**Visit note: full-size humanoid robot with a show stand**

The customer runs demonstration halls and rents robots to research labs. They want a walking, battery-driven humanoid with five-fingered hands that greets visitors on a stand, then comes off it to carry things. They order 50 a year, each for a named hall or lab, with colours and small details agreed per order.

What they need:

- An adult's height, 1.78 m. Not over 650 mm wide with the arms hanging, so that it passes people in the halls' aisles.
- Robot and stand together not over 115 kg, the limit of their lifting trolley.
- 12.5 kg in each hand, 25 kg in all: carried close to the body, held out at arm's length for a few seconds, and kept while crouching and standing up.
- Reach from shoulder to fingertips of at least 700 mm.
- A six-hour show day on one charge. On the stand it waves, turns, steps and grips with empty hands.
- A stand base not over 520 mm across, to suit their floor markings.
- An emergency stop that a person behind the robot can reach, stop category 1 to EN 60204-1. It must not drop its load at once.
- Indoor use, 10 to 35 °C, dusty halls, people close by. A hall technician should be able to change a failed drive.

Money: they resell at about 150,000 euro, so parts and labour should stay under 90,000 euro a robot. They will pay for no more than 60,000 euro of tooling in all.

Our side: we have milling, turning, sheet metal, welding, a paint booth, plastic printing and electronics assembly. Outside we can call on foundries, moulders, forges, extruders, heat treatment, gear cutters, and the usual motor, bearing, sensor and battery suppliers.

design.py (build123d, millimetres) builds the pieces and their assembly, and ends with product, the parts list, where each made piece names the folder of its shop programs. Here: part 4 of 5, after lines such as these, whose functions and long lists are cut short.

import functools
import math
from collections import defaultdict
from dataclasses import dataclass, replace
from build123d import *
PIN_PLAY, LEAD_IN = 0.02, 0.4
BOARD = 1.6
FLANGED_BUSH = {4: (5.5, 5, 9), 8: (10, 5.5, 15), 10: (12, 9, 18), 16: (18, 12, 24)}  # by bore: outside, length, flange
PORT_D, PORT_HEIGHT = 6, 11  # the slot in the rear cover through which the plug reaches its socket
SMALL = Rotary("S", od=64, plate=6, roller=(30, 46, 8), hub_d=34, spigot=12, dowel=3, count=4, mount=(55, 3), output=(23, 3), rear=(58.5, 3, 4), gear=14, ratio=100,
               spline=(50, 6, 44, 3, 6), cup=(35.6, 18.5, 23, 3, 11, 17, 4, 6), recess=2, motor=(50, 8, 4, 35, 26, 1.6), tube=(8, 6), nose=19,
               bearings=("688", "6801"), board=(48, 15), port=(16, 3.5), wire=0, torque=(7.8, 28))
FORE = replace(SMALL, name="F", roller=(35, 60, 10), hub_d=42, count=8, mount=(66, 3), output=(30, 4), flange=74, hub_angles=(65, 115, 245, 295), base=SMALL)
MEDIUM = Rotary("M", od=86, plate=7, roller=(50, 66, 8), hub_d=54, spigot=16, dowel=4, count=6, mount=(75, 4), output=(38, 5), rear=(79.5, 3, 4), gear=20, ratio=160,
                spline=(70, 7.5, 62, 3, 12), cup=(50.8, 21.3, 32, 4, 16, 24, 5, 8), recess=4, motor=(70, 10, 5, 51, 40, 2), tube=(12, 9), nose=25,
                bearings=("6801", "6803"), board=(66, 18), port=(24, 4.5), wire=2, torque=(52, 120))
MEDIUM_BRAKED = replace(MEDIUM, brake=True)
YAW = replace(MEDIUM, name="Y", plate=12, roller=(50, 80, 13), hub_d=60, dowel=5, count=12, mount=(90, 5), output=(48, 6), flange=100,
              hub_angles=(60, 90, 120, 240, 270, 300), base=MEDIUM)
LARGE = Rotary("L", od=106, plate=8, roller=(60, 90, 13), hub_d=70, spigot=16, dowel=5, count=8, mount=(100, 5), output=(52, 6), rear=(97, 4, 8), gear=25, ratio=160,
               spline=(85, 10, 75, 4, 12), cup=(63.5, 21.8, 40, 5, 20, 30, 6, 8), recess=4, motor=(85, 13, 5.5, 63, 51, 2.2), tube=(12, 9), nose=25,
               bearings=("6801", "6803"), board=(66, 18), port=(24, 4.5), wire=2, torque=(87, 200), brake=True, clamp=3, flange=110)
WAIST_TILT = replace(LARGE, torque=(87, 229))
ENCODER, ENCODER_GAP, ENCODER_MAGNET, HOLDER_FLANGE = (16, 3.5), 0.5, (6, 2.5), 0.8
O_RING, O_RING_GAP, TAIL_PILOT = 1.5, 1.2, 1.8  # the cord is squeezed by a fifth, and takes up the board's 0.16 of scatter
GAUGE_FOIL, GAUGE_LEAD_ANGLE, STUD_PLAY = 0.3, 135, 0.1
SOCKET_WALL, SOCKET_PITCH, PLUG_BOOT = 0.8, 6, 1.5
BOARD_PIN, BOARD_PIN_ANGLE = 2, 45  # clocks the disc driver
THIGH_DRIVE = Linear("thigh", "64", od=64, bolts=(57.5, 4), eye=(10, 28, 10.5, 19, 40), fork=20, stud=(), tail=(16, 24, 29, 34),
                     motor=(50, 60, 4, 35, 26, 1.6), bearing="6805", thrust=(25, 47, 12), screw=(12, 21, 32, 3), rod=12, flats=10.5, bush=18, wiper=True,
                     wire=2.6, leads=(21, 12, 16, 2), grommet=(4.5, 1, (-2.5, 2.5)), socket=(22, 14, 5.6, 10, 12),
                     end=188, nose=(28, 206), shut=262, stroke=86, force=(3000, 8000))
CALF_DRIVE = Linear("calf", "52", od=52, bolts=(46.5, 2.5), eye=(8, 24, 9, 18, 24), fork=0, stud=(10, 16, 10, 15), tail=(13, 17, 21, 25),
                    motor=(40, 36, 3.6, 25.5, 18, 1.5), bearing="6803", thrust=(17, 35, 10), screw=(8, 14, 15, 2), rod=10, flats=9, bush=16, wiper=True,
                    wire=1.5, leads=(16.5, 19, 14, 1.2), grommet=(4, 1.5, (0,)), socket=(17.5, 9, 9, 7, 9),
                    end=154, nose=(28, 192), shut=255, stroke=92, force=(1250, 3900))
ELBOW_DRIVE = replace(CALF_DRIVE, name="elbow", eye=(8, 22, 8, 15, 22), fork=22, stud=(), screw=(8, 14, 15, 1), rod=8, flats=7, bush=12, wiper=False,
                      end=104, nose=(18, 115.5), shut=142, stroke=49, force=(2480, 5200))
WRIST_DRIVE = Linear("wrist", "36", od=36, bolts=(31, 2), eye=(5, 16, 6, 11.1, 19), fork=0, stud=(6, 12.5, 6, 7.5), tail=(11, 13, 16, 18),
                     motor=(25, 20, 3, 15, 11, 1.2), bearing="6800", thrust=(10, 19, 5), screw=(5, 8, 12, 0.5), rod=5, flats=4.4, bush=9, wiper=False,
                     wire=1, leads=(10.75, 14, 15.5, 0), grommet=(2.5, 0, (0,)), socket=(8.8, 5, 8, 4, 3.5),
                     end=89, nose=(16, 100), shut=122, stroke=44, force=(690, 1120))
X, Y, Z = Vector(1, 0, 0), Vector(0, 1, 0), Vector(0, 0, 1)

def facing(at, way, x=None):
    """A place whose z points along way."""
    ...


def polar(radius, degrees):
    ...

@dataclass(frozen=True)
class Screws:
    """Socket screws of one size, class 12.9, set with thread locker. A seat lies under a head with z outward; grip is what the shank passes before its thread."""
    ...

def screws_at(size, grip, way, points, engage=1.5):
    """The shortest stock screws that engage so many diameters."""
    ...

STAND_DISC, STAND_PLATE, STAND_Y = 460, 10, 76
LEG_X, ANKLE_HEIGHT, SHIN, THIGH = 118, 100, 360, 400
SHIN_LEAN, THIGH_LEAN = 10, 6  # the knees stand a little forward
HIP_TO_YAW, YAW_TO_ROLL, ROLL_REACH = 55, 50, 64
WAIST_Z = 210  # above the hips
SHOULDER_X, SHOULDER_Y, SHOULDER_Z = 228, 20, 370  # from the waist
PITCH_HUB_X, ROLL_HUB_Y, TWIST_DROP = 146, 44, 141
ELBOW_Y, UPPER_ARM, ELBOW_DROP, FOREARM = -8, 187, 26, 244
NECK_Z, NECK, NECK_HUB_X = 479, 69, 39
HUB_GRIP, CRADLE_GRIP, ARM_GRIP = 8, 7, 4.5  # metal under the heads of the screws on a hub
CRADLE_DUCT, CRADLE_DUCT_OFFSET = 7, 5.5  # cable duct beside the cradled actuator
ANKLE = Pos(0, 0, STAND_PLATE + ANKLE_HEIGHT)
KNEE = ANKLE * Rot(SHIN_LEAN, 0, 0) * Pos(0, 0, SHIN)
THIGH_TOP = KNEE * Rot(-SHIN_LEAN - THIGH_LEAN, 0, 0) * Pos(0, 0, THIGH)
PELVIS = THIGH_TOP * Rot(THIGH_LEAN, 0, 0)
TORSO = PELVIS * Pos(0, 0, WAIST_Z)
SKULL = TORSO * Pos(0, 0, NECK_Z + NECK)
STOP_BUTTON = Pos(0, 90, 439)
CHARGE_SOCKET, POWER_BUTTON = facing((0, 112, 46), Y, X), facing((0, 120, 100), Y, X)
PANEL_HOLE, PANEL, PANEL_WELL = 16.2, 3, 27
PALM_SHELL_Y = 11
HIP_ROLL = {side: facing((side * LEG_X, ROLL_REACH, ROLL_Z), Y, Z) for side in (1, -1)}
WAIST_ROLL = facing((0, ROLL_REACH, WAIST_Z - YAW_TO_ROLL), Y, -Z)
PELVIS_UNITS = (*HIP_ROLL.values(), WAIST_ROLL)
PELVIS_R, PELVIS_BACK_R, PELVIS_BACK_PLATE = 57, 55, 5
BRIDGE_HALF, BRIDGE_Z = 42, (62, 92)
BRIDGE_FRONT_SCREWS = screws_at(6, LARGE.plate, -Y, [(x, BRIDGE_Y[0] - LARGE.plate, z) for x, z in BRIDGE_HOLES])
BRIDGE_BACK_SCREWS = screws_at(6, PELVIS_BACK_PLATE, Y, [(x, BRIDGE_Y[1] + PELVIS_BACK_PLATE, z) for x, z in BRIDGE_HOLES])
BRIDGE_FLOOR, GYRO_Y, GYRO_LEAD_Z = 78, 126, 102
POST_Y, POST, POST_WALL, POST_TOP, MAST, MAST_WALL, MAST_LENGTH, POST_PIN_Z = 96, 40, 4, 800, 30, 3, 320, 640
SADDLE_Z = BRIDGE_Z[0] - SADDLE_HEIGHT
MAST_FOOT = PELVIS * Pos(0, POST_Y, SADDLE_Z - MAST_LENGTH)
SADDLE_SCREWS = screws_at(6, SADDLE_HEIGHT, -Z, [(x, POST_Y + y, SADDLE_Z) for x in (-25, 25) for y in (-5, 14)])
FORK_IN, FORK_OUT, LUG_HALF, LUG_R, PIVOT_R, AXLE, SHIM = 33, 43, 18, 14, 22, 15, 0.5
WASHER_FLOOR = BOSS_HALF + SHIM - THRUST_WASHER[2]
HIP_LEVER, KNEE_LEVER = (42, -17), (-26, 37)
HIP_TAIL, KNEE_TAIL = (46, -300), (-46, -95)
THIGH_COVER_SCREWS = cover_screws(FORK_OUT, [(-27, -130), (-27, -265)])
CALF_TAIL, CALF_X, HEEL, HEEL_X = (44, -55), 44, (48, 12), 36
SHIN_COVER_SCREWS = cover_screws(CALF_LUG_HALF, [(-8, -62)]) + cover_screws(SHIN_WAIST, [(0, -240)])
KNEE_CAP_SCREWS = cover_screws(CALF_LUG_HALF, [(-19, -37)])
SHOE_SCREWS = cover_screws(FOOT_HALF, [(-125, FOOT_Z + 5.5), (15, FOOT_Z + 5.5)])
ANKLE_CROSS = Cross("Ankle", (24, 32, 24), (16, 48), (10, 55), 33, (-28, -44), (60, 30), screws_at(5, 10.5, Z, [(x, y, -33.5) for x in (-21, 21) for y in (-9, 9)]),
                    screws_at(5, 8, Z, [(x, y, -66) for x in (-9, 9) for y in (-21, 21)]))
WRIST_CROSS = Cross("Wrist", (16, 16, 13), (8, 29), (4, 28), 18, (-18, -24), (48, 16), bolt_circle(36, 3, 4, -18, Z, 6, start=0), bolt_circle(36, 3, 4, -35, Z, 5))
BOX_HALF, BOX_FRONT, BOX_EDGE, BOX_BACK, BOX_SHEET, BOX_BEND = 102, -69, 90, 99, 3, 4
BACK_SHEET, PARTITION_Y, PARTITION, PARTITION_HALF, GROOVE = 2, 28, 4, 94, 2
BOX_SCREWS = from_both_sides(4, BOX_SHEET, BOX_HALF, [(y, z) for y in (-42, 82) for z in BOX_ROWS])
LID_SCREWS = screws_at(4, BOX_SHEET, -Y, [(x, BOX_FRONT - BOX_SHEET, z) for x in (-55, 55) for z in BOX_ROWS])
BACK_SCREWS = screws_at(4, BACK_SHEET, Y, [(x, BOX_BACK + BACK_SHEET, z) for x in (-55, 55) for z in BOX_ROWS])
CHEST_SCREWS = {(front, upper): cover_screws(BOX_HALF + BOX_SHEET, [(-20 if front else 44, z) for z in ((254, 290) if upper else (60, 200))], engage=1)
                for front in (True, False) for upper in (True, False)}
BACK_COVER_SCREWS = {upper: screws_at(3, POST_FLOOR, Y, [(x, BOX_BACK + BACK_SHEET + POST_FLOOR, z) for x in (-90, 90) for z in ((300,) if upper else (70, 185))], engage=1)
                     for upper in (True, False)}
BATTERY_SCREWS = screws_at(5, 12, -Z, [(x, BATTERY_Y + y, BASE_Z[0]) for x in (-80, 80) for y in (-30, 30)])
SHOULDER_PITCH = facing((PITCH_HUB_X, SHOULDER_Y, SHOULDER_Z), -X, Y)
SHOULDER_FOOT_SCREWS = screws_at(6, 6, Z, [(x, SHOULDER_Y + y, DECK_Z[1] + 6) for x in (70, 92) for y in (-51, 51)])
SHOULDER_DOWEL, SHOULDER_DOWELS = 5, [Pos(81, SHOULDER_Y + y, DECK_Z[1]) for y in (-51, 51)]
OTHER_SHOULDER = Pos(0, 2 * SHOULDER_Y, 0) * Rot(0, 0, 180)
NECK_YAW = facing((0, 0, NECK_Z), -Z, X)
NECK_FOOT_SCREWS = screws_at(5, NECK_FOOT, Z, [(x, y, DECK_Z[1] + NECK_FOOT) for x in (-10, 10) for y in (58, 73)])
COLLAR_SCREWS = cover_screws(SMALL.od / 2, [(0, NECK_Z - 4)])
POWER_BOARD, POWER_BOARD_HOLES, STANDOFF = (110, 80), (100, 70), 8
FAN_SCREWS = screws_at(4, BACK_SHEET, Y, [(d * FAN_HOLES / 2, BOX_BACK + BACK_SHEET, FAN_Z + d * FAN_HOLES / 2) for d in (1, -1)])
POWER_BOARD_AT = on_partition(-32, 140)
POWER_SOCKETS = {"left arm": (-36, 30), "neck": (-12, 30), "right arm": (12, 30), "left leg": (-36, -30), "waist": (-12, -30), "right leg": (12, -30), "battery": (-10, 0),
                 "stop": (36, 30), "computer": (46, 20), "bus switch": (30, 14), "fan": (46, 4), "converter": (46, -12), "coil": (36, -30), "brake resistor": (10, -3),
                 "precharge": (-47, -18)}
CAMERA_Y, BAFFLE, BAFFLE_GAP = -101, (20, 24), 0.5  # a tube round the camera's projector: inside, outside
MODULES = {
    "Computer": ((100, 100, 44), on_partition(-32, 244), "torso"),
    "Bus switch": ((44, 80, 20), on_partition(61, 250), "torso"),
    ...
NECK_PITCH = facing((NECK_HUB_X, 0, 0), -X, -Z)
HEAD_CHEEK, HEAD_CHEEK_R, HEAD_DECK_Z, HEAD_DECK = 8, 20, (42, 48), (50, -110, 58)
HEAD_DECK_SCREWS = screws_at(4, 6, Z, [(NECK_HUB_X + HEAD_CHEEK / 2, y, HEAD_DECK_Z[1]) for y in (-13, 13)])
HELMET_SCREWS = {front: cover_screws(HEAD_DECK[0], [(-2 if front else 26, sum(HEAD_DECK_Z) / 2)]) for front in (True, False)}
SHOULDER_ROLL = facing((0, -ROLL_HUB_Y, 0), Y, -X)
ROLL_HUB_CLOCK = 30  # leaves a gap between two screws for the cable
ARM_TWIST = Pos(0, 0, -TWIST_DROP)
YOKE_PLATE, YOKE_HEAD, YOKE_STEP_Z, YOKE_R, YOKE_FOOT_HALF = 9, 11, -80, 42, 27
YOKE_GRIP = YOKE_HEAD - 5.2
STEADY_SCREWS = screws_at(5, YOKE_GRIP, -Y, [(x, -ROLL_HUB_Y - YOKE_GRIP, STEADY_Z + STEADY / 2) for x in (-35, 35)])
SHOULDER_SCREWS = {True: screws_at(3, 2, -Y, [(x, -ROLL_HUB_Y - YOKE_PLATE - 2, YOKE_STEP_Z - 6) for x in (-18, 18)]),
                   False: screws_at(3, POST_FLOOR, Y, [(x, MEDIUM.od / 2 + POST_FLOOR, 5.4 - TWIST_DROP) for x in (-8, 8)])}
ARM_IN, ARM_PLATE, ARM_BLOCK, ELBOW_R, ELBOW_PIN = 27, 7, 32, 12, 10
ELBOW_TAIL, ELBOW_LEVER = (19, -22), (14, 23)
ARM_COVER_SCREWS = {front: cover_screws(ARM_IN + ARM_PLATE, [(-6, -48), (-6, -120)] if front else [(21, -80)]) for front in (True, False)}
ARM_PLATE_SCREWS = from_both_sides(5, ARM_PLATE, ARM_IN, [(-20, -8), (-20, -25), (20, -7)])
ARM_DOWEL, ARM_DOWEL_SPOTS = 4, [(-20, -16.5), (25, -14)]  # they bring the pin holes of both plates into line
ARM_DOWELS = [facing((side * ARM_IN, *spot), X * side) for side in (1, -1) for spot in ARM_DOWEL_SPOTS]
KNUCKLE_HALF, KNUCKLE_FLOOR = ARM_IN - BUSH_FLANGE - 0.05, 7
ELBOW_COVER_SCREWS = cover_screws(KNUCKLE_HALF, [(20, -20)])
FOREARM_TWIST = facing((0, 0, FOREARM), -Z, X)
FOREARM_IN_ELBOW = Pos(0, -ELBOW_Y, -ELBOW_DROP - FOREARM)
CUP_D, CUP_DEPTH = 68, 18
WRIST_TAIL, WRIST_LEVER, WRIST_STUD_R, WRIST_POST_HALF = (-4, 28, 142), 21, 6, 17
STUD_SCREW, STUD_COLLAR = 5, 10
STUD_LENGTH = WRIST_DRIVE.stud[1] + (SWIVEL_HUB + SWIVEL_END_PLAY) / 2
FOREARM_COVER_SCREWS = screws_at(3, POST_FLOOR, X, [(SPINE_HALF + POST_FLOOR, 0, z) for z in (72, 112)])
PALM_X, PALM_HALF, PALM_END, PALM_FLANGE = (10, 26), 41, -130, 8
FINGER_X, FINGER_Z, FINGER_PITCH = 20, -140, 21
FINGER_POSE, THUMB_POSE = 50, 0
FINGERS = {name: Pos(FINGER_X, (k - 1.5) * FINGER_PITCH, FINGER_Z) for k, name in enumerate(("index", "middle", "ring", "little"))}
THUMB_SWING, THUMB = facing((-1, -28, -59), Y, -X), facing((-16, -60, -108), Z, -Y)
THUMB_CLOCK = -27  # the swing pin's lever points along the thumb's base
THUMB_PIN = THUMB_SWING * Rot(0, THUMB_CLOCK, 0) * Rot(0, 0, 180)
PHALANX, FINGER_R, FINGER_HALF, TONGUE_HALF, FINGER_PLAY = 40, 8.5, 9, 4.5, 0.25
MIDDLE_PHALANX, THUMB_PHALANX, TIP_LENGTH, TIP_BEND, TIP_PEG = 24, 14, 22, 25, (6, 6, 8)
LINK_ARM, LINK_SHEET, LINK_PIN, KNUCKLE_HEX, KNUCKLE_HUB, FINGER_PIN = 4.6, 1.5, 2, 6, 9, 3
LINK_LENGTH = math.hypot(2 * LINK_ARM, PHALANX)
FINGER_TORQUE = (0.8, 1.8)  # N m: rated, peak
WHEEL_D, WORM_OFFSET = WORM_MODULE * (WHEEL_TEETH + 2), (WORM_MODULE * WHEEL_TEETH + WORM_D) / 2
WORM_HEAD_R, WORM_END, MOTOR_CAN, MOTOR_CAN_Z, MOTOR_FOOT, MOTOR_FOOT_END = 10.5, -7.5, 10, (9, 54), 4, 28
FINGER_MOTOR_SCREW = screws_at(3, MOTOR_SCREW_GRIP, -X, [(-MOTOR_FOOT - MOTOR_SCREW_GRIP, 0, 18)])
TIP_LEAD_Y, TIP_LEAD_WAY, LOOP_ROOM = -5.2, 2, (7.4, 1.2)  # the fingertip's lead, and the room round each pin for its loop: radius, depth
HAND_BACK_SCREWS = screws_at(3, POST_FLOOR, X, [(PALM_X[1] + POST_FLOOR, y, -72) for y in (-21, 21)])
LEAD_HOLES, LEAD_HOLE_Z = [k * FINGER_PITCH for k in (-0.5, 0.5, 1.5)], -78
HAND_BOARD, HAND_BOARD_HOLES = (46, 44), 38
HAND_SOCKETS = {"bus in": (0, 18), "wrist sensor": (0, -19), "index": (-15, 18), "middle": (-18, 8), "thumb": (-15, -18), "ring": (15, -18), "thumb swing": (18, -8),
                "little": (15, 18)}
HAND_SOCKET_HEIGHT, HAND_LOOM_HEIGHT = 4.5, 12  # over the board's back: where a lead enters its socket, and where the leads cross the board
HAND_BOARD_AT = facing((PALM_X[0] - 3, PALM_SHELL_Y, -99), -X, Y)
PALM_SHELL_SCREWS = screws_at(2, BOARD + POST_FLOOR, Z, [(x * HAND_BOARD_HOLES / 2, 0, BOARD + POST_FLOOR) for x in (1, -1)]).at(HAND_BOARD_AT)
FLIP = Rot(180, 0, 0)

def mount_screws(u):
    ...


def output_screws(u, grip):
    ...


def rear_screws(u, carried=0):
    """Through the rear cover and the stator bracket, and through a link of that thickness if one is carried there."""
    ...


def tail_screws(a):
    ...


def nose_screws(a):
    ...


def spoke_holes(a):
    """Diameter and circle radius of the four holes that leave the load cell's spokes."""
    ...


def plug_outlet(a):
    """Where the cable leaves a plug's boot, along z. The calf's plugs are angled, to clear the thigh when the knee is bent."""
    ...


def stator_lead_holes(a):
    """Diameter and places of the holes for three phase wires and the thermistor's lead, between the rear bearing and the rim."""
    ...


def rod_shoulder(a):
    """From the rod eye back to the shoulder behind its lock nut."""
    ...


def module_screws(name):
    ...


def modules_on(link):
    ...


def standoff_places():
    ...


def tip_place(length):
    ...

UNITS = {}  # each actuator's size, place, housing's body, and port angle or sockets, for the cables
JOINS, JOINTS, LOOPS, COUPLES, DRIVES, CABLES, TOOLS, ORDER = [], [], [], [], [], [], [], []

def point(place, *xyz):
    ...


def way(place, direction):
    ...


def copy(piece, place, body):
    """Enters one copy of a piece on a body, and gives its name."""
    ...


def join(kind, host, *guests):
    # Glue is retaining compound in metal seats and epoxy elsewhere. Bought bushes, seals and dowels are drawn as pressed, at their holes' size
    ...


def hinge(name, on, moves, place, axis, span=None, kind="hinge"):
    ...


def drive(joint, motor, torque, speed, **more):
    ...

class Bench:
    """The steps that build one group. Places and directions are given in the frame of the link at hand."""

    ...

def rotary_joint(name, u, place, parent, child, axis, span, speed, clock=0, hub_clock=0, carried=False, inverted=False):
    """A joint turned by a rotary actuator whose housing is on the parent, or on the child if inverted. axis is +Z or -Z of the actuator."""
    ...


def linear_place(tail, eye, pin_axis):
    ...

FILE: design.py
def linear_actuator(name, a, tail, eye, pin_axis, parent, child, ports):
    """Builds one linear actuator between a tail point on the parent and an eye point on the child, and gives its bench with its motor.
    ports: for each hole in the tail cap that has sockets, its angle and theirs."""
    case, rod, nut_body = f"{name} case", f"{name} rod", f"{name} nut"
    place, length = linear_place(tail, eye, pin_axis), (eye - tail).length
    unit = Bench(f"{name} actuator", place, case)
    ways_in = len(a.grommet[2])
    sockets = {(angle, k): Rot(0, 0, angle) * Pos(a.socket[0], (k - (ways_in - 1) / 2) * SOCKET_PITCH, a.tail[1]) * Rot(0, 0, turn) * FLIP
               for angle, turn in ports.items() for k in range(ways_in)}
    UNITS[name] = a, place, case, sockets
    front, rear = Z * (length + 20), -Z * (length + 20)
    housing = unit.put(f"Linear housing {a.name}")
    stator = unit.put(f"Stator {a.family}", a.stack_z, rear)
    join("glue", housing, stator)

    screw_set = unit.aside("screw", nut_body)
    nut, screw = screw_set.step([screw_set.part(f"Roller nut {a.name}"), screw_set.part(f"Roller screw {a.name}", length, rod)])
    inner, outer = screw_set.bearing(f"Thrust bearing {a.family}", a.thrust_z, nut_body, case, front)
    screw_set.put(f"Lock ring {a.family}", a.lock_z, front)
    rotor = screw_set.put(f"Rotor {a.family}", a.stack_z - 2, rear)
    holder = screw_set.put(f"Magnet holder {a.family}", a.nut_z, rear)
    join("glue", holder, screw_set.put(f"Encoder magnet {a.family}", a.nut_z - HOLDER_FLANGE - ENCODER_MAGNET[1], rear))
    join("glue", nut, rotor, holder)
    join("press", nut, inner)
    join("press", housing, outer)
    unit.fit(screw_set, front)
    inner, outer = unit.bearing(f"Bearing {a.bearing}", a.nut_z, nut_body, case, rear)  # pressed on by its inner ring, while the nut stands on its front end
    join("press", nut, inner)

    nose_set = unit.aside("nose")
    nose = nose_set.put(f"Nose cap {a.name}")
    if a.wiper:
        nose_set.put(f"Wiper {a.name}", a.guide_end, -Z * 50)
    join("press", nose, nose_set.put(f"Rod bush {a.name}", a.guide_end - a.guide, -Z * 50))
    unit.fit(nose_set, front)
    unit.screw(nose_screws(a))

    seat_set = unit.aside("seat")
    seat = seat_set.put(f"Bearing seat {a.family}")
    join("glue", seat, outer, seat_set.put("Turn encoder", a.encoder_z, -Z * 20))
    if a is not WRIST_DRIVE:
        join("press", seat, seat_set.put(f"Dowel {BOARD_PIN}x10", Pos(*polar(a.board_pin_r, -BOARD_PIN_ANGLE), a.board_z), -Z * 20))
    unit.fit(seat_set, rear)
    join("glue", housing, seat)
    for spot, (d, colour) in zip(stator_lead_holes(a)[1], motor_wires(a.wire)):
        cable(d, (case, place, [(*spot, a.seat_end + 1), (*spot, a.seat_z)]), colour=colour)
    cable(FINE_LEAD, (case, place, [(0, 0, a.encoder_z), (0, 0, a.seat_z)]))
    unit.put(f"Disc driver {a.family}", Pos(0, 0, a.seat_z) * Rot(180, 0, 0), rear)
    unit.put(f"O-ring {a.family}", a.board_z - O_RING_GAP / 2, rear)

    def ball(at, body):
        return copy(f"Eye ball {a.name}", facing(at, pin_axis.cross(way(place, Y)), pin_axis), body)

    def between_spokes(piece, angles):
        return tail_set.step([tail_set.part(f"{piece} {a.family}", Rot(0, 0, angle) * Pos(circle, 0, a.tail[1])) for angle in angles], -Z * 20)

    tail_set, circle = unit.aside("tail"), spoke_holes(a)[1]
    cap = tail_set.put(f"Tail cap {a.family}")
    join("glue", cap, tail_set.put(f"Strain gauge {a.family}", a.tail[2], Z * 20), *between_spokes("Tail sleeve", ports),
         *between_spokes("Tail plug", [angle for angle in (-90, 0, 90, 180) if angle not in ports]))
    cable(FINE_LEAD, (case, place, [(*polar(circle, GAUGE_LEAD_ANGLE), z) for z in (a.tail[2] + GAUGE_FOIL, a.board_z)]))
    tail_set.step([tail_set.part(f"Tail eye {a.name}"), ball(tail, parent)], -Z * 40)
    tail_set.put(f"Lock nut M{a.eye[0]}", a.tail[2], Z * 20)
    join("glue", cap, *tail_set.step([tail_set.part(f"Tail socket {a.family}", seat) for seat in sockets.values()], -Z * 40))
    for angle, k in sockets:
        d, outward, across = a.grommet
        cable(d, (case, place * Rot(0, 0, angle), [(circle + outward, across[k], z) for z in (a.tail[1], a.board_z)]))
    unit.fit(tail_set, rear)
    unit.screw(tail_screws(a))
    unit.put(f"Lock nut M{a.eye[0]}", length - rod_shoulder(a), front, body=rod)
    nose_at, stroke = place * Pos(0, 0, a.end), [a.shut - length, a.shut + a.stroke - length]
    if a is WRIST_DRIVE:
        swivel, end = f"{name} swivel", place * Pos(0, 0, length)
        unit.put("Rod fork", length, front, body=rod)
        unit.step([copy("Swivel", facing(eye, way(end, Y), pin_axis), swivel)], Y * 25)
        hinge(swivel, child, swivel, Pos(eye), pin_axis, [-70, 70])
        hinge(f"{name} fork", swivel, rod, end, Y, [-48, 48])
        hinge(f"{name} stroke", rod, case, nose_at, -Z, stroke, "slide")
        LOOPS.append({"between": [case, parent], "at": tail, "axis": pin_axis, "type": "ball"})
    else:
        unit.step([unit.part(f"Rod eye {a.name}", length, rod), ball(eye, child)], front)
        hinge(f"{name} swing", parent, case, place, Z, [-13, 13], "ball")
        hinge(f"{name} stroke", case, rod, nose_at, Z, stroke, "slide")
        LOOPS.append({"between": [rod, child], "at": eye, "axis": pin_axis, "type": "ball"})
    hinge(f"{name} rotor", case, nut_body, place * Pos(0, 0, a.thrust_z), Z)
    COUPLES.append({"follows": f"{name} rotor", "drive": f"{name} stroke", "ratio": -360 / a.screw[3], "between": [nut, screw], "unit": True})
    return unit, [stator, rotor]


def plug_in(bench, name):
    """Plugs the cables into a linear actuator that is in its place."""
    a, place, body, sockets = UNITS[name]
    for (angle, _), seat in sockets.items():
        bench.on(place, body).put(f"Bus plug {a.name}", seat, -Z * 0.7 * a.socket[3], polar(40, angle))


def side_name(side):
    return "left" if side > 0 else "right"


def half_turn(side):
    """Degrees by which a piece that both arms share is turned round on the right one."""
    return 0 if side > 0 else 180


def on_side(place, side):
    """A place of the left limb, or its mirror image for the right one."""
    if side > 0:
        return place
    at, z, x = (Vector(-v.X, v.Y, v.Z) for v in (place.position, way(place, Z), way(place, X)))
    return facing(at, z, x)


def screws_on_side(screws, side):
    return replace(screws, seats=tuple(on_side(seat, side) for seat in screws.seats))


def fit_cradle(bench, piece, driver, height, reach):
    """Screws a cradle to the hub that carries it; the bench stands in the cradle's frame."""
    bench.put(piece, 0, -X * 30)
    bench.screw(output_screws(driver, CRADLE_GRIP).at(facing((reach, 0, height), X, Z)), travel=reach + 10)


def fit_pivot_bearings(bench, host):
    """Two needle bearings in a pivot's boss, and over each a thrust washer that is bonded in its recess."""
    for side in (1, -1):
        join("press", host, bench.put("Needle bearing", facing((side * (WASHER_FLOOR - LEAD_IN), 0, 0), -X * side), X * side * 25))
        join("glue", host, bench.put("Thrust washer", facing((side * WASHER_FLOOR, 0, 0), X * side), X * side * 20))


def fit_bushes(bench, host, d, axis, half, out):
    """Two flanged bushes, pressed into a fork from inside."""
    for side in (1, -1):
        join("press", host, bench.put(f"Bush {d}", facing(axis * side * half, -axis * side), -axis * side * FLANGED_BUSH[d][1], out))


def fit_cross(bench, c, body, lower):
    """Joins the group below a universal joint to the fork above it."""
    block = bench.put(f"{c.name} cross", 0, -Z * 40, body=body)
    bench.put(f"{c.name} cross pin", Rot(0, 90, 0), X * (c.thick[1] + 10), body=body)
    bench.fit(lower, -Z * 50)
    d, length = c.thin
    join("glue", block, bench.put(f"Dowel {d}x{length}", facing((0, -length / 2, 0), Y), -Y * (length + 10), body=body))


def lever_torque(a, lever, count=1):
    # At the lever's best angle; it falls to about half at the ends of the range
    return [count * force * lever / 1000 for force in a.force]


def build_foot(name, ankle):
    foot = Bench(f"{name} foot", ankle, f"{name} foot")
    join("glue", foot.put("Foot plate"), foot.put("Sole", -ANKLE_HEIGHT, -Z * 20))
    foot.put("Ankle sensor", 0, Z * 40)
    foot.screw(ANKLE_CROSS.sensor_screws)
    yoke = foot.put("Ankle yoke", 0, Z * 40)
    foot.screw(ANKLE_CROSS.yoke_screws)
    fit_bushes(foot, yoke, ANKLE_CROSS.thin[0], Y, ANKLE_CROSS.lugs, Z * 40)
    foot.put("Shoe", 0, Z * 130)
    foot.screw(SHOE_SCREWS)
    return foot


def build_leg(robot, side):
    name, across = side_name(side), Pos(side * LEG_X, 0, 0)
    hip, thigh_top, knee, ankle = (across * place for place in (PELVIS, THIGH_TOP, KNEE, ANKLE))
    cradle, block, thigh, shin, cross, foot = (f"{name} {link}" for link in ("hip cradle", "hip block", "thigh", "shin", "ankle cross", "foot"))

    yaw = hip * facing((0, 0, HIP_TO_YAW), Z, Y)
    bench = robot.on(yaw, cradle)
    fit_cradle(bench, "Hip cradle", LARGE, YAW_TO_ROLL, ROLL_REACH)
    bench.fit(rotary_joint(f"{name} hip yaw", YAW, yaw, cradle, block, -Z * side, [-25, 10], 180, clock=90 * side, hub_clock=-90), Z * 22, -X * 130)
    bench.screw(mount_screws(YAW))

    bench = robot.on(hip, block)
    hip_block = bench.put("Hip block", 0, -Z * 30)
    bench.screw(output_screws(YAW, HUB_GRIP).at(Pos(0, 0, HIP_TO_YAW)), travel=100)
    fit_pivot_bearings(bench, hip_block)
    upper = robot.on(thigh_top, thigh)
    upper.put("Thigh frame", 0, -Z * 70)
    upper.pin(AXLE, FORK_OUT, 0, 0, side)

    lower = Bench(f"{name} lower leg", knee, shin)
    shin_piece = lower.put("Shin")
    fit_pivot_bearings(lower, shin_piece)
    fit_bushes(lower.on(knee * Pos(0, 0, -SHIN)), shin_piece, ANKLE_CROSS.thick[0], X, ANKLE_CROSS.fork, -Z * 40)
    fit_cross(lower.on(ankle), ANKLE_CROSS, cross, build_foot(name, ankle))
    hinge(f"{name} hip pitch", block, thigh, hip, -X, [-25 - THIGH_LEAN, 70 - THIGH_LEAN])
    hinge(f"{name} knee", thigh, shin, knee, X, [-SHIN_LEAN - THIGH_LEAN, 110 - SHIN_LEAN - THIGH_LEAN])
    hinge(f"{name} ankle pitch", shin, cross, ankle, X, [-40, 50])
    hinge(f"{name} ankle roll", cross, foot, ankle, Y * side, [-20, 20])
    for which, flank, axis, other, lever in (("outer", side, "pitch", "roll", HEEL[0]), ("inner", -side, "roll", "pitch", HEEL_X)):
        unit, motor = linear_actuator(f"{name} {which} calf", CALF_DRIVE, point(knee, flank * CALF_X, *CALF_TAIL), point(ankle, flank * HEEL_X, *HEEL), X * flank, shin, foot,
                                      ports={0: 90 * flank, -90 * flank: -90 * flank})
        lower.fit(unit, X * flank * 50)
        plug_in(lower, f"{name} {which} calf")
        drive(f"{name} ankle {axis}", motor, lever_torque(CALF_DRIVE, lever, 2), 200, **{"with": f"{name} ankle {other}"})
    upper.fit(lower, -Z * 130)
    upper.pin(AXLE, FORK_OUT, 0, -THIGH, side)

    for joint, tail, link, link_place, lever in (("hip pitch", HIP_TAIL, block, hip, HIP_LEVER), ("knee", KNEE_TAIL, shin, knee, KNEE_LEVER)):
        unit, motor = linear_actuator(f"{name} {joint}", THIGH_DRIVE, point(thigh_top, 0, *tail), point(link_place, 0, *lever), X, thigh, link, ports={90: 0})
        upper.fit(unit, Y * math.copysign(80, tail[0]))
        upper.pin(THIGH_DRIVE.eye[0], LUG_HALF, *tail, side)
        robot.on(link_place, link).pin(THIGH_DRIVE.eye[0], LUG_HALF, *lever, side)
        plug_in(upper, f"{name} {joint}")
        drive(f"{name} {joint}", motor, lever_torque(THIGH_DRIVE, math.hypot(*lever)), 300)

    cover = upper.aside(f"{name} thigh cover")
    join("glue", cover.put("Thigh cover upper" + " right" * (side < 0)), cover.put("Thigh cover lower", 0, -Z * 30))
    upper.fit(cover, -Y * 160)
    upper.screw(THIGH_COVER_SCREWS)
    bench = robot.on(knee, shin)
    for piece, screws in (("Shin cover", SHIN_COVER_SCREWS), ("Knee cap", KNEE_CAP_SCREWS)):
        bench.put(piece, 0, -Y * 50)
        bench.screw(screws)


def curl(angle):
    """How far the coupling link bends the outer joint of a finger whose knuckle is bent by that angle."""
    arm = LINK_ARM * math.sqrt(2)
    x, z = polar(arm, angle - 45)
    span = math.hypot(x, z + PHALANX)
    return 225 - math.degrees(math.atan2(z + PHALANX, x) + math.acos((arm**2 + span**2 - LINK_LENGTH**2) / (2 * arm * span)))


def finger_motor(bench, joint, moves, angle=0):
    """Lays a finger motor in its seat; the bench stands in the motor's frame."""
    motor = bench.step([bench.part("Finger motor"), bench.part("Finger motor output", Rot(0, angle, 0), moves)], *([X * 25] if bench.steps else []))
    drive(joint, motor, FINGER_TORQUE, 200)
    return motor

def build_finger(name, place, parent, angle, outer_piece, length):
    near, far, link = (f"{name} {part}" for part in ("proximal", "distal", "link"))
    bent = Rot(0, angle, 0)
    joint = bent * Pos(0, 0, -PHALANX) * Rot(0, curl(angle), 0)
    anchor, crank = Vector(LINK_ARM, 0, -LINK_ARM), point(joint, -LINK_ARM, 0, -LINK_ARM)
    finger = Bench(name, place, parent)
    case, output = finger_motor(finger, name, near, angle)
    outer = finger.put(outer_piece, joint, -Z * 30, body=far)
    join("glue", outer, finger.put("Fingertip", joint * tip_place(length), way(joint * tip_place(length), -Z * 15), body=far))
    for kind, host, at, body, dowel in (("press", case, anchor, parent, 4), ("glue", outer, crank, far, 10)):
        join(kind, host, finger.put(f"Dowel {LINK_PIN}x{dowel}", facing(at + Y * (TONGUE_HALF + LINK_SHEET + FINGER_PLAY), -Y), Y * 20, body=body))
    finger.put("Finger link", facing(anchor + Y * (TONGUE_HALF + FINGER_PLAY), Y, crank - anchor), Y * 20, body=link)
    proximal = finger.put("Proximal phalanx", bent, way(bent, X * 30), body=near)
    lever = finger.put("Finger lever", bent, -Y * 20, body=near)
    pin = finger.put("Knuckle pin", bent * Rot(90, 0, 0), Y * 25, body=near)
    join("glue", proximal, pin, lever)
    join("glue", lever, pin)
    join("glue", proximal, finger.put(f"Dowel {FINGER_PIN}x{2 * FINGER_HALF}", joint * facing((0, -FINGER_HALF, 0), Y), Y * 25, body=near))
    join("press", output, pin)
    hinge(name, parent, near, place, Y, [-angle, 90 - angle])  # an empty fist closes on the palm just before the end
    hinge(f"{name} curl", near, far, place * joint, Y, [-curl(angle) - 0.5, 90.5 - curl(angle)])
    hinge(f"{name} link", parent, link, place * Pos(anchor + Y * (TONGUE_HALF + 1)), Y, [-angle - 8, 98 - angle])
    LOOPS.append({"between": [link, far], "at": point(place, *(crank + Y * (TONGUE_HALF + 1))), "axis": way(place, Y)})

    def beside(*corners):
        return [(x, TIP_LEAD_Y, z) for x, z in corners]

    # The fingertip's lead, 131 long whether the finger is open or shut, lies inside the phalanges. What closing winds on the knuckle pin is paid out
    # by a bow under the motor; round the outer pin a loop draws in from the wall of its room
    loop_r, bow = LOOP_ROOM[0] - TIP_LEAD / 2 - curl(angle) / 26, 11 - angle / 16
    loop = [polar(loop_r, 68 - k * (136 + curl(angle)) / 4) for k in range(5)]
    turn = [polar(KNUCKLE_HUB / 2, -k * (angle + 25) / 2) for k in (0.5, 1.5)]
    can = WORM_OFFSET - MOTOR_CAN / 2
    cable(TIP_LEAD, (parent, place, [(can, 0, MOTOR_CAN_Z[1] - 2), (can - bow, bow - 7, 42), *beside((KNUCKLE_HUB / 2, MOTOR_FOOT_END + 3), *turn)]),
          (near, place * bent * Pos(0, 0, -PHALANX), beside((0, PHALANX - WORM_HEAD_R), (0, FINGER_R + 3), *loop)),
          (far, place * joint, beside((0, -FINGER_R - 1), (0, -length))))
    return finger


def hand_board_place(side):
    """In either hand the bus socket lies toward the fingers."""
    return on_side(HAND_BOARD_AT, side) * Rot(0, 0, 0 if side > 0 else 180)


def build_hand(side, wrist):
    name, out = side_name(side), X * side
    body, thumb_body = f"{name} hand", f"{name} thumb base"
    hand = Bench(body, wrist, body)
    hand.put(f"Palm {name}")
    hand.put("Wrist sensor", 0, Z * 30)
    hand.screw(WRIST_CROSS.sensor_screws)
    yoke = hand.put("Wrist yoke", on_side(Location(), side), Z * 30)
    hand.screw(WRIST_CROSS.yoke_screws)
    fit_bushes(hand, yoke, WRIST_CROSS.thin[0], Y, WRIST_CROSS.lugs, Z * 30)
    for finger, place in FINGERS.items():
        hand.fit(build_finger(f"{name} {finger}", wrist * on_side(place, side), body, FINGER_POSE, "Middle phalanx", MIDDLE_PHALANX), out * 30)
    hand.screw(screws_on_side(FINGER_MOTOR_SCREW.at(*FINGERS.values()), side))
    hand.put("Hand board", hand_board_place(side), -out * 40)
    hand.put("Palm shell", Location() if side > 0 else Pos(0, 2 * PALM_SHELL_Y, 0) * Rot(0, 0, 180), -out * 40)
    hand.screw(screws_on_side(PALM_SHELL_SCREWS, side))

    swing = hand.on(wrist * on_side(THUMB_SWING, side))
    _, output = finger_motor(swing, f"{name} thumb swing", thumb_body, THUMB_CLOCK)
    swing.screw(FINGER_MOTOR_SCREW)
    thumb = hand.aside("thumb", thumb_body)
    base = thumb.put(f"Thumb base {name}")
    thumb.fit(build_finger(f"{name} thumb", wrist * on_side(THUMB, side), thumb_body, THUMB_POSE, "Thumb phalanx", THUMB_PHALANX), -Y * 30)
    thumb.screw(screws_on_side(FINGER_MOTOR_SCREW.at(THUMB), side))
    lever = thumb.put("Thumb lever", on_side(THUMB_PIN, side) * Rot(0, 0, half_turn(side)), Z * 20)
    hand.fit(thumb, -Y * 40)
    pin = hand.put("Knuckle pin", on_side(THUMB_PIN, side) * Rot(90, 0, 0), Z * 25, body=thumb_body)
    join("glue", base, pin, lever)
    join("glue", lever, pin)
    join("press", output, pin)
    hinge(f"{name} thumb swing", body, thumb_body, Pos(swing.place.position), -Z * side, [0, 90])
    hand.put(f"Hand back {name}", 0, out * 40)
    hand.screw(screws_on_side(HAND_BACK_SCREWS, side))
    TOOLS.append({"on": f"Palm {name}-1", "at": point(wrist, -side * 15, 0, PALM_END), "payload_kg": 12.5})
    return hand


def build_forearm(side, elbow, tail):
    name, wrist = side_name(side), elbow * FOREARM_IN_ELBOW
    knuckle_body, forearm, cross, hand = (f"{name} {link}" for link in ("elbow knuckle", "forearm", "wrist cross", "hand"))
    turned = wrist * on_side(Location(), side)
    twist = turned * FOREARM_TWIST
    group = rotary_joint(f"{name} forearm twist", FORE, twist, knuckle_body, forearm, Z * side, [-90, 90], 180, hub_clock=half_turn(side), carried=True, inverted=True).on(twist)
    group.put("Face ring", 0, -Z * 20)
    group.screw(mount_screws(FORE))
    bench = group.on(turned, forearm)
    frame = bench.put("Forearm frame", 0, -Z * 30)
    group.screw(rear_screws(FORE, CUP_DEPTH), travel=40)
    fit_bushes(bench, frame, WRIST_CROSS.thick[0], X, WRIST_CROSS.fork, -Z * 30)

    top = group.on(elbow, knuckle_body)
    knuckle = top.put("Elbow knuckle", 0, Z * 30)
    group.screw(output_screws(FORE, KNUCKLE_FLOOR), knuckle_body, 70)
    for flank in (1, -1):
        join("press", knuckle, top.put(f"Bush {ELBOW_PIN}", facing(X * flank * KNUCKLE_HALF, X * flank), X * flank * 20))
    top.put("Elbow cover", 0, Z * 140)
    top.screw(ELBOW_COVER_SCREWS)
    unit, motor = linear_actuator(f"{name} elbow", ELBOW_DRIVE, tail, point(elbow, 0, *ELBOW_LEVER), X, f"{name} upper arm", knuckle_body, ports={90: 0})
    top.fit(unit, Z * 40)
    join("press", knuckle, top.put("Dowel 8x50", facing((-25, *ELBOW_LEVER), X), X * side * 60))
    drive(f"{name} elbow", motor, lever_torque(ELBOW_DRIVE, math.hypot(*ELBOW_LEVER)), 150)

    # Each range holds with the other axis straight; the strokes cut off the corners where both are at an end
    hinge(f"{name} wrist deviation", forearm, cross, wrist, -X, [-45, 45])
    hinge(f"{name} wrist flexion", cross, hand, wrist, Y * side, [-60, 60])
    fit_cross(group.on(wrist), WRIST_CROSS, cross, build_hand(side, wrist))
    x, y, z = WRIST_TAIL
    reach = WRIST_POST_HALF + WRIST_DRIVE.stud[1]
    for which, flank, axis, other, lever in (("front", -1, "flexion", "deviation", WRIST_LEVER), ("rear", 1, "deviation", "flexion", reach)):
        post = group.on(wrist * facing((side * WRIST_LEVER, flank * WRIST_POST_HALF, 0), Y * flank), hand)
        unit, motor = linear_actuator(f"{name} {which} wrist", WRIST_DRIVE, point(wrist, side * x, flank * y, z), point(wrist, side * WRIST_LEVER, flank * reach, 0),
                                      Y * flank, forearm, hand, ports={0: 0})
        unit.on(post.place, hand).put("Swivel stud", 0, -Z * 25)
        group.on(wrist).fit(unit, Y * flank * 40)
        post.screw(screws_at(STUD_SCREW, STUD_LENGTH, Z, [(0, 0, STUD_LENGTH)]))
        plug_in(group, f"{name} {which} wrist")
        drive(f"{name} wrist {axis}", motor, lever_torque(WRIST_DRIVE, lever, 2), 150, **{"with": f"{name} wrist {other}"})
    for half in (Location(), Rot(0, 0, 180)):
        bench.put("Forearm cover", half, way(half, X * 60))
        bench.screw(FOREARM_COVER_SCREWS.at(half))
    return group


def build_arm(robot, side):
    name = side_name(side)
    cradle, yoke, upper, knuckle = (f"{name} {link}" for link in ("shoulder cradle", "shoulder yoke", "upper arm", "elbow knuckle"))
    shoulder = TORSO * Pos(side * SHOULDER_X, SHOULDER_Y, SHOULDER_Z)
    roll, twist = shoulder * on_side(SHOULDER_ROLL, side), shoulder * ARM_TWIST
    elbow = twist * Pos(0, ELBOW_Y, -UPPER_ARM)

    bench = robot.on(roll, cradle)
    fit_cradle(bench, "Shoulder cradle", MEDIUM, ROLL_HUB_Y, SHOULDER_X - PITCH_HUB_X)
    bench.fit(rotary_joint(f"{name} shoulder roll", MEDIUM, roll, cradle, yoke, -Z * side, [-10, 120], 180, hub_clock=ROLL_HUB_CLOCK + half_turn(side)), Z * 100)
    bench.screw(mount_screws(MEDIUM))

    group = Bench(yoke, shoulder, yoke)
    group.put("Shoulder yoke")
    group.fit(rotary_joint(f"{name} arm twist", MEDIUM, twist, yoke, upper, Z * side, [-90, 90], 180, clock=-90), Z * 15, Y * 100)
    group.screw(mount_screws(MEDIUM).at(ARM_TWIST))
    group.put("Shoulder steady", 0, Z * 40)
    group.screw(STEADY_SCREWS)

    arm = group.on(twist, upper)
    block = arm.aside("arm block")
    block.dowels(block.put("Arm block"), ARM_DOWEL, *ARM_DOWELS)
    arm.fit(block, -Z * 30)
    arm.screw(output_screws(MEDIUM, ARM_GRIP), travel=50)
    arm.put("Arm plate", 0, X * 30)
    arm.put("Arm plate", Pos(-2 * ARM_IN - ARM_PLATE, 0, 0), -X * 30)
    arm.screw(ARM_PLATE_SCREWS)
    hinge(f"{name} elbow", upper, knuckle, elbow, -X, [0, 125])
    arm.fit(build_forearm(side, elbow, point(twist, 0, *ELBOW_TAIL)), -Z * 200)
    arm.pin(ELBOW_PIN, ARM_IN + ARM_PLATE, ELBOW_Y, -UPPER_ARM, side, clip=Z)
    arm.pin(ELBOW_DRIVE.eye[0], ARM_IN + ARM_PLATE, *ELBOW_TAIL, side)
    plug_in(arm, f"{name} elbow")
    for front, half, out in ((True, "front", (0, -80, 48)), (False, "back", Y * 80)):
        arm.put(f"Upper arm cover {half}", 0, out)
        arm.screw(ARM_COVER_SCREWS[front])

    bench.fit(group, -Z * 120)
    bench.screw(output_screws(MEDIUM, YOKE_GRIP).at(Rot(0, 0, ROLL_HUB_CLOCK)), yoke)
    top = robot.on(shoulder, yoke)
    for front, half, out in ((True, "front", -Y * 80), (False, "back", Y * 80)):
        top.put(f"Shoulder cover {half} {name}", 0, out)
        top.screw(SHOULDER_SCREWS[front])


def fit_modules(bench, link):
    for name in modules_on(link):
        place = MODULES[name][1]
        bench.put(name, place, way(place, Z * 40))
        bench.screw(module_screws(name))


def build_pelvis(robot):
    robot.put("Pelvis plate")
    robot.put("Pelvis bridge", 0, Y * 30)
    robot.screw(BRIDGE_FRONT_SCREWS)
    fit_modules(robot, "pelvis")
    for side, place in HIP_ROLL.items():
        name = side_name(side)
        robot.fit(rotary_joint(f"{name} hip roll", LARGE, PELVIS * place, "pelvis", f"{name} hip cradle", -Z * side, [-23, 23], 180, carried=True), Y * 40)
    robot.fit(rotary_joint("waist roll", WAIST_TILT, PELVIS * WAIST_ROLL, "pelvis", "waist cradle", Z, [-15, 15], 120, carried=True), Y * 140)
    robot.screw(mount_screws(LARGE).at(*PELVIS_UNITS))
    robot.put("Pelvis back plate", 0, Y * 40)
    robot.screw(rear_screws(LARGE, PELVIS_BACK_PLATE).at(*PELVIS_UNITS))
    robot.screw(BRIDGE_BACK_SCREWS)


def build_torso(robot):
    yaw = TORSO * facing((0, 0, 0), -Z, Y)
    bench = robot.on(yaw, "waist cradle")
    fit_cradle(bench, "Hip cradle", LARGE, YAW_TO_ROLL, ROLL_REACH)
    bench.fit(rotary_joint("waist yaw", YAW, yaw, "waist cradle", "torso", -Z, [-60, 60], 120, clock=90), Z * 22, -X * 130)
    bench.screw(mount_screws(YAW))

    torso = robot.on(TORSO, "torso")
    torso.put("Torso base", 0, Z * 30)
    bench.screw(output_screws(YAW, HUB_GRIP), "torso")
    rack = torso.aside("electronics")
    rack.put("Partition")
    fit_modules(rack, "torso")
    rack.step([rack.part("Standoff", place) for place in standoff_places()], Y * 20)
    rack.put("Power board", POWER_BOARD_AT * Pos(0, 0, STANDOFF), Y * 50)
    rack.screw(Screws(3, 6, BOARD, tuple(place * Pos(0, 0, STANDOFF + BOARD) for place in standoff_places())))
    torso.fit(rack, Z * 300)
    top = torso.aside("deck")
    top.dowels(top.put("Shoulder deck"), SHOULDER_DOWEL, *SHOULDER_DOWELS, *(OTHER_SHOULDER * mouth for mouth in SHOULDER_DOWELS))
    torso.fit(top, Z * 30)
    torso.put("Torso side", 0, X * 30)
    torso.put("Torso side", Pos(-2 * BOX_HALF - BOX_SHEET, 0, 0), -X * 30)
    torso.screw(BOX_SCREWS)
    torso.put("Battery", 0, -Y * 110)
    torso.screw(BATTERY_SCREWS, travel=25)
    torso.put("Battery lid", 0, -Y * 40)
    torso.screw(LID_SCREWS)
    back = torso.aside("back panel")
    back.put("Back panel")
    back.put("Fan", 0, -Y * 20)
    back.screw(FAN_SCREWS)
    torso.fit(back, Y * 40)
    torso.screw(BACK_SCREWS)

    for side, turn in ((1, Location()), (-1, OTHER_SHOULDER)):
        name = side_name(side)
        group = Bench(f"{name} shoulder mount", TORSO * turn, "torso")
        group.put("Shoulder bracket")
        group.fit(rotary_joint(f"{name} shoulder pitch", MEDIUM_BRAKED, group.place * SHOULDER_PITCH, "torso", f"{name} shoulder cradle", Z * side, [-60, 170], 180,
                               clock=half_turn(side), hub_clock=half_turn(side)), -X * 100)
        group.screw(mount_screws(MEDIUM).at(SHOULDER_PITCH))
        torso.fit(group, Z * 8, X * side * 100)
        torso.screw(SHOULDER_FOOT_SCREWS.at(turn))
    neck = torso.aside("neck mount")
    neck.put("Neck post")
    neck.fit(rotary_joint("neck yaw", SMALL, TORSO * NECK_YAW, "torso", "neck", -Z, [-60, 60], 120, clock=90, hub_clock=180), -Z * 15, -Y * 90)
    neck.screw(mount_screws(SMALL).at(NECK_YAW))
    torso.fit(neck, Z * 120)
    torso.screw(NECK_FOOT_SCREWS)
    torso.put("Collar", 0, Z * 90)
    torso.screw(COLLAR_SCREWS)


def build_head(robot):
    pitch = SKULL * NECK_PITCH
    neck = robot.on(pitch, "neck")
    fit_cradle(neck, "Neck cradle", SMALL, NECK_HUB_X, NECK)
    neck.fit(rotary_joint("neck pitch", SMALL, pitch, "neck", "head", -Z, [-30, 30], 120), Z * 80)
    neck.screw(mount_screws(SMALL))
    head = robot.on(SKULL, "head")
    head.put("Head cheek", 0, X * 30)
    neck.screw(output_screws(SMALL, HEAD_CHEEK - 3.2), "head")
    deck = head.aside("head deck")
    deck.put("Head deck")
    fit_modules(deck, "head")
    join("glue", "Depth camera-1", deck.put("Camera baffle", 0, -Y * 20))
    head.fit(deck, Z * 50)
    head.screw(HEAD_DECK_SCREWS)
    face = head.aside("face")
    shell = face.put("Helmet front")
    join("glue", shell, face.put("Visor", 0, X * 200), face.put("Crown", 0, Z * 90))
    head.fit(face, -Y * 200)
    head.put("Helmet back", 0, (0, 100, -55))
    head.screw(HELMET_SCREWS[True] + HELMET_SCREWS[False], travel=60)


def close_chest(robot):
    torso = robot.on(TORSO, "torso")
    for piece in ("Belly cover", "Chest cover"):
        torso.put(piece, 0, -Y * 130)
    for piece, button, place in (("Lower back cover", "Power button", POWER_BUTTON), ("Upper back cover", "Stop button", STOP_BUTTON)):
        group = torso.aside(piece.lower())
        group.put(piece)
        group.put(button, place, way(place, Z * 50))
        group.put("Panel nut", place * Pos(0, 0, -PANEL), way(place, -Z * 45))
        if place is POWER_BUTTON:
            group.put("Charge socket", CHARGE_SOCKET * Pos(0, 0, -PANEL), -Y * 30)
            group.put("Panel nut", CHARGE_SOCKET * Rot(180, 0, 0), Y * 30)
        torso.fit(group, Y * 130)
    for screws in (*CHEST_SCREWS.values(), *BACK_COVER_SCREWS.values()):
        torso.screw(screws, travel=60)


def build_stand(robot):
    # The stand is for display with empty hands: it is too small for the rated load, and is taken off for walking and carrying
    # It is bolted to the pelvis and counts as part of it
    mast = robot.aside("mast")
    saddle = mast.put("Stand saddle", Pos(0, POST_Y, SADDLE_Z))
    join("weld", saddle, mast.on(MAST_FOOT).put("Stand mast", 0, -Z * 30))
    robot.fit(mast, -Z * 30)
    robot.screw(SADDLE_SCREWS)
    base = Bench("stand base", Location(), "pelvis")
    join("weld", base.put("Stand disc", Pos(0, STAND_Y, 0)), base.put("Stand post", Pos(0, MAST_FOOT.position.Y, STAND_PLATE), Z * 30))
    robot.fit(base, -Z * 240)
    bolt = robot.on(Pos(0, MAST_FOOT.position.Y, POST_PIN_Z))
    bolt.screw(Screws(8, 50, POST, (facing(X * POST / 2, X),)))
    bolt.put("Stand nut", facing(-X * POST / 2, -X), -X * 20)


# ================================================================ cables
TRUNK, BUS, THIN_BUS, SIGNAL, WRIST_BUS, MOTOR_LEAD, LEAD, TIP_LEAD = 4.5, 4, 3.5, 3, 2.5, 2.4, 1.5, 0.8
BATTERY_LEAD, FINE_LEAD, BEND = 5.5, 1, 3  # bend radius in diameters
HIP_BOW = 36


def motor_wires(phase):
    """Three phase wires and the thermistor's pair."""
    return [(phase, "red"), (phase, "yellow"), (phase, "blue"), (FINE_LEAD, "black")]


def cable(d, *stretches, colour="black"):
    """A stretch is (body, place, corners). Corners are rounded to the least bend radius, or to their fourth value."""
    corners = [(body, point(place, *c[:3]), c[3] if len(c) > 3 else BEND * d) for body, place, route in stretches for c in route]
    ways = [(b[1] - a[1]).normalized() for a, b in zip(corners, corners[1:])]
    through = [[*corners[0][:2], ways[0]]]
    for (body, at, radius), come, go in zip(corners[1:], ways, ways[1:]):
        reach = radius * math.tan(math.radians(come.get_angle(go)) / 2)
        through += [[body, at - come * reach, come], [body, at + go * reach, go]] if reach > 0.3 else [[body, at, come]]
    CABLES.append({"d": d, "finish": f"{colour} rubber", "through": [*through, [*corners[-1][:2], ways[-1]]]})


def backwards(stretch):
    return *stretch[:2], stretch[2][::-1]


def sided(side, corners):
    return [(side * c[0], *c[1:]) for c in corners]


def by_port(name, reach, across=0, up=0):
    """From that far off a rotary actuator's axis through the port in its cover to its driver."""
    u, place, body, clock = UNITS[name]
    return body, place * Rot(0, 0, clock), [(r, across, u.cover_z + PORT_HEIGHT + up) for r in (reach, u.board[0] / 2 - 4)]


def by_tube(name, across=0):
    """From a rotary actuator's driver into its hollow shaft."""
    u, place, body, clock = UNITS[name]
    return body, place * Rot(0, 0, clock), [(r, across, u.cover_z + PORT_HEIGHT) for r in (-u.board[1], u.tube[1] / 8)]


def by_tail(name, degrees, reach, way_in=0):
    """From that far off straight into a plug on a linear actuator's tail cap."""
    a, place, body, sockets = UNITS[name]
    return body, place * sockets[degrees, way_in] * plug_outlet(a), [(0, 0, reach), (0, 0, 0)]


def by_cradle(name, height, *onward):
    """From the hub that carries a cradle up the duct beside the cradled actuator."""
    u, place, body, _ = UNITS[name]
    duct = u.foot_d / 2 + CRADLE_DUCT_OFFSET
    return body, place, [(duct + 60, 0, height - u.tube[1] / 7), (duct, 0, height - u.tube[1] / 7), *onward]


def over_cradle(name, side):
    duct, port_z = YAW.foot_d / 2 + CRADLE_DUCT_OFFSET, YAW.cover_z + PORT_HEIGHT
    return by_cradle(name, YAW_TO_ROLL, (duct, 0, port_z), (40, side * 56, port_z)), by_port(name, 56)


def socket(name, height, across=0):
    """Straight up from a socket of the power board."""
    u, v = POWER_SOCKETS[name]
    return "torso", TORSO * POWER_BOARD_AT, [(u + across, v, z) for z in (STANDOFF + BOARD, height - PARTITION_Y - PARTITION)]


def in_torso(*corners):
    return "torso", TORSO, list(corners)


def wire_torso():
    cable(BATTERY_LEAD, in_torso((8, 26, 83), (8, 74, 83), (44, 74, 58), (44, 54, 58)), colour="red")  # battery to fuse
    cable(BATTERY_LEAD, in_torso((68, 54, 58), (68, 95, 58), (-48, 95, 66), (-48, 76, 66)), colour="red")  # fuse to contactor
    cable(BATTERY_LEAD, socket("battery", 95, 3.6), in_torso((-68, 95, 66), (-68, 76, 66)), colour="red")
    cable(BATTERY_LEAD, socket("battery", 80, -3.6), in_torso((-8, 80, 83), (-8, 26, 83)))
    cable(BUS, in_torso((0, 97, 46), (0, 86, 46), (0, 46, 78), (0, 26, 78)))  # charge socket to battery
    cable(SIGNAL, in_torso((0, 87, 100), (0, 70, 100), (0, 52, 90), (0, 26, 90)))  # power button to the battery's switch input
    cable(SIGNAL, in_torso((75, 54, 66), (75, 72, 66), (75, 72, 140), (75, 56, 140)), colour="red")  # fuse to converter
    cable(MOTOR_LEAD, socket("precharge", 64), in_torso((24, 64, 80), (58, 64, 66), (58, 54, 66)), colour="red")  # from the fuse, past the contactor
    cable(SIGNAL, socket("converter", 68), in_torso((48, 68, 136), (48, 56, 136)))
    cable(SIGNAL, socket("computer", 68), in_torso((-78, 68, 172), (-78, 58, 189), (-78, 58, 194)))
    cable(SIGNAL, socket("bus switch", 64), in_torso((34, 64, 156), (50, 64, 220), (50, 52, 220)))
    cable(SIGNAL, in_torso((18, 42, 270), (39, 42, 270)), colour="blue")  # computer to bus switch
    for core, colour in ((-0.8, "red"), (0.8, "black")):
        cable(LEAD, socket("fan", 90 + core, core), in_torso((-30, 90 + core, 160)), colour=colour)
        cable(LEAD, socket("coil", 56, core), in_torso((-68 - core, 56, 80)), colour=colour)
    for core, end, height, colour in ((-2.5, 20, 70, "red"), (2.5, -12, 66, "black")):
        cable(MOTOR_LEAD, socket("brake resistor", height, core), in_torso((-31 - core, height, 96), (-31 - core, height, 35), (end, height, 35), (end, 48, 35)), colour=colour)
    cable(SIGNAL, in_torso((62, 62, 114), (62, 90, 114), (62, 90, 235), (-46, 90, 255), (-46, 82, 295), (-44, 81, 345), (0, 90, 385), (0, 90, 405)), colour="yellow")  # relay to button
    cable(SIGNAL, socket("stop", 74), in_torso((50, 74, 114), (50, 62, 114)), colour="yellow")
    cable(SIGNAL, in_torso((39, 50, 116), (29, 50, 116), (29, 50, 210), (18, 50, 210)), colour="yellow")  # relay to computer

    cable(BUS, socket("waist", 60), in_torso((-20, 58, 72), (0, 58, 44), (0, 58, 19), (0, 0, 19)), backwards(by_tube("waist yaw")))
    cable(BUS, by_tube("waist roll"), *over_cradle("waist yaw", 1))
    cable(SIGNAL, ("pelvis", PELVIS, [(0, GYRO_Y, BRIDGE_Z[1]), (0, GYRO_Y, GYRO_LEAD_Z)]), by_port("waist roll", WAIST_Z - YAW_TO_ROLL - GYRO_LEAD_Z))
    cable(THIN_BUS, socket("neck", 80), in_torso((-35, 80, 280), (-35, 78, 342), (-23.5, 58, 345), (-23.5, -28, 345), (0, -48, 370)), by_port("neck yaw", 48))
    cable(THIN_BUS, by_tube("neck yaw"), by_cradle("neck pitch", NECK_HUB_X), by_port("neck pitch", SMALL.od / 2 + CRADLE_DUCT_OFFSET))
    cable(SIGNAL, in_torso((18, 52, 280), (34, 60, 280), (34, 72, 297), (34, 72, 330), (0, 62, 345), (0, 45, 420), (0, 44, 500)),
          ("head", SKULL, [(30, 30, -28, 15), (-25, 55, 0, 15), (0, 36, 37, 15), (0, CAMERA_Y + 12, 37)]))
    for y in (-62, 23):  # camera to microphones and speakers
        x = math.copysign(10, y)
        cable(SIGNAL, ("head", SKULL, [(x, CAMERA_Y + 12, 33), (x, -44, 33), (x, -44, 52), (x, y, 52)]))

def wire_leg(side):
    name, across = side_name(side), Pos(side * LEG_X, 0, 0)

    def along(link, place, *corners):
        return f"{name} {link}", across * place, sided(side, corners)

    loop = [(40, 76, 200), (76, 96, 168, 25), (156, 104, 166, 18), (150, 152, 168, 18), (LEG_X, 156, 175)]  # lets the waist turn
    cable(TRUNK, socket(f"{name} leg", 86), in_torso((side * 28, 86, 78), (side * 40, 84, 40), (side * 40, 70, 20)), ("pelvis", PELVIS, sided(side, loop)),
          by_port(f"{name} hip roll", 70))
    cable(TRUNK, by_tube(f"{name} hip roll"), *over_cradle(f"{name} hip yaw", side))
    # Over the hip the trunk hangs in a free bow, tied only in the hip block's eye and at the knee actuator: 173 long, for a span of 110 to 155
    cable(TRUNK, by_tube(f"{name} hip yaw"), along("hip block", PELVIS, (0, 0, 26), (0, -44, 22)), (f"{name} thigh", across * THIGH_TOP, [(HIP_BOW, -44, -26, 25)]),
          by_tail(f"{name} knee", 90, 18, side > 0))
    cable(TRUNK, backwards(by_tail(f"{name} knee", 90, 15, side < 0)),
          along("thigh", THIGH_TOP, (36, -66, -80), (38, -66, -160, 30), (48, -48, -200, 30), (48, 36, -250, 30), (36, 64, -280), (36, 64, -318)),
          by_tail(f"{name} hip pitch", 90, 19, side < 0))
    cable(BUS, backwards(by_tail(f"{name} hip pitch", 90, 34, side > 0)), along("thigh", THIGH_TOP, (62, 40, -342, 25), (74, -4, -THIGH, 35)),
          by_tail(f"{name} outer calf", 0, 16))
    cable(BUS, backwards(by_tail(f"{name} outer calf", -90 * side, 15)), by_tail(f"{name} inner calf", 90 * side, 15))
    bow = [(-18, 20, -228), (-22, 64, -264, 14), (-24, 22, -298)]  # free from here to the sensor: 217 long, for a span of 152 to 191
    cable(SIGNAL, backwards(by_tail(f"{name} inner calf", 0, 22)), along("shin", KNEE, (-33, 14, -66), (-30, 15, -95), (-18, 19, -165), *bow, (-27, 27, -325)),
          along("foot", ANKLE, (-29, 20, 0, 20), (-26, 32, -24), (-26, 32, -59), (*polar(ANKLE_CROSS.sensor[0] / 2, 129), -59)))


def wire_arm(side):
    name = side_name(side)
    shoulder = TORSO * Pos(side * SHOULDER_X, SHOULDER_Y, SHOULDER_Z)
    elbow = shoulder * ARM_TWIST * Pos(0, ELBOW_Y, -UPPER_ARM)
    wrist, board_x, back = elbow * FOREARM_IN_ELBOW, HAND_BOARD_AT.position.X, PALM_X[1] + 3

    def along(link, *corners):
        return f"{name} {link}", wrist, sided(side, corners)

    def to_board(plug, hole, across, up, x=back):
        """Through a hole in the palm, round the board's edge and between the shell's posts into a socket."""
        (u, v), y, edge = HAND_SOCKETS[plug], LEAD_HOLES[hole] + across, HAND_BOARD_AT.position.Z + HAND_BOARD[1] / 2 + LEAD
        return (along("hand", (x, y, LEAD_HOLE_Z + up), (PALM_X[0] + 1, y, LEAD_HOLE_Z + up), (board_x + 1, y, edge), (board_x - HAND_LOOM_HEIGHT + 2, y, edge)),
                (f"{name} hand", wrist * hand_board_place(side),
                 [*([(u / 2, 0, HAND_LOOM_HEIGHT)] if v > 0 else []), (u, v, HAND_LOOM_HEIGHT), (u, v, HAND_SOCKET_HEIGHT)]))

    cable(BUS, socket(f"{name} arm", 80), in_torso((side * 42, 80, 240), (side * 42, 79, 296), (side * 42, 72, 318)), by_port(f"{name} shoulder pitch", 52))
    cable(BUS, by_tube(f"{name} shoulder pitch"), by_cradle(f"{name} shoulder roll", ROLL_HUB_Y), by_port(f"{name} shoulder roll", MEDIUM.od / 2 + CRADLE_DUCT_OFFSET))
    cable(BUS, by_tube(f"{name} shoulder roll"), (f"{name} shoulder yoke", shoulder, [(0, -ROLL_HUB_Y - YOKE_PLATE, 0)]), by_port(f"{name} arm twist", ROLL_HUB_Y + YOKE_PLATE))
    cable(THIN_BUS, by_tube(f"{name} arm twist", 1.9), (f"{name} upper arm", shoulder * ARM_TWIST, [(1.9, 0, -6)]), by_tail(f"{name} elbow", 90, 5))
    cable(THIN_BUS, by_tube(f"{name} arm twist", -1.9), (f"{name} upper arm", shoulder * ARM_TWIST, [(-1.9, 0, -13), (0, -24, -32), (0, -26, -130), (0, -17, -170)]),
          (f"{name} elbow knuckle", elbow, [(0, -9, -11), (0, -ELBOW_Y, -16)]), backwards(by_tube(f"{name} forearm twist")))
    for which, flank in (("front", -1), ("rear", 1)):
        cable(WRIST_BUS, backwards(by_tail(f"{name} {which} wrist", 0, 8.5)), along("forearm", (18, flank * 35, 144), (39, flank * 5, 145)),
              by_port(f"{name} forearm twist", 39, -1.3 * flank * side, 0.8))
    bow = [(30, -12, 56), (36, -22, 90), (38, 22, 94), (41, 12, 130)]  # free from the hand to the port: 231 long, for a span of 148 to 207
    cable(WRIST_BUS, *map(backwards, reversed(to_board("bus in", 1, 0, 1, back + 3))), along("hand", (back, 2, -50), (back, 2, -20)),
          along("forearm", (19, 0, 4), (24, -4, 30), *bow), by_port(f"{name} forearm twist", 41, 0, -1.5))

    can_x, can_end = FINGER_X + WORM_OFFSET, FINGER_Z + MOTOR_CAN_Z[1]
    for finger, hole, across in (("index", 0, -1.8), ("middle", 0, 0), ("ring", 1, 2.1), ("little", 2, 0)):
        y = FINGERS[finger].position.Y
        sideways = [(can_x, y, LEAD_HOLE_Z - 1)] if finger == "index" else []
        cable(LEAD, along("hand", (can_x, y, can_end), *sideways), *to_board(finger, hole, across, -0.5, can_x))
    swing_x = THUMB_SWING.position.X
    cable(LEAD, along("hand", (swing_x - WORM_OFFSET, 26, -59), (swing_x - WORM_OFFSET, 33, -59), (4, 33, -47), (back, 31, -47)), *to_board("thumb swing", 2, -1.8, 0.5))
    cable(LEAD, along("thumb base", (-16, -60 - WORM_OFFSET, -54), (-16, -60 - WORM_OFFSET, -46), (swing_x, -28, -46)), along("hand", (back, -30, -46), (back, -10, -58)),
          *to_board("thumb", 1, -2.1, -0.5))
    cable(LEAD, along("hand", (23.8, -3, -27), (back, -3, -27), (back, -3, -52)), *to_board("wrist sensor", 0, 1.8, 0.5))


def build_robot():
    robot = Bench("robot", PELVIS, "pelvis", ORDER)
    build_pelvis(robot)
    build_torso(robot)
    close_chest(robot)
    build_head(robot)
    wire_torso()
    for side in (1, -1):
        build_leg(robot, side)
        wire_leg(side)
    for side in (1, -1):
        build_arm(robot, side)
        wire_arm(side)
    build_stand(robot)


# ================================================================ list of pieces
YELLOW, BLACK, ANODISED = "#f0cf0c paint", "#17191c paint", "#23262b anodised"
AL7075, AL6061, AL5052 = "aluminium 7075-T6", "aluminium 6061-T6", "aluminium 5052-H32"
PIN_STEEL, MILD_STEEL, STAINLESS = "alloy steel 42CrMo4", "mild steel S235", "stainless steel 304"
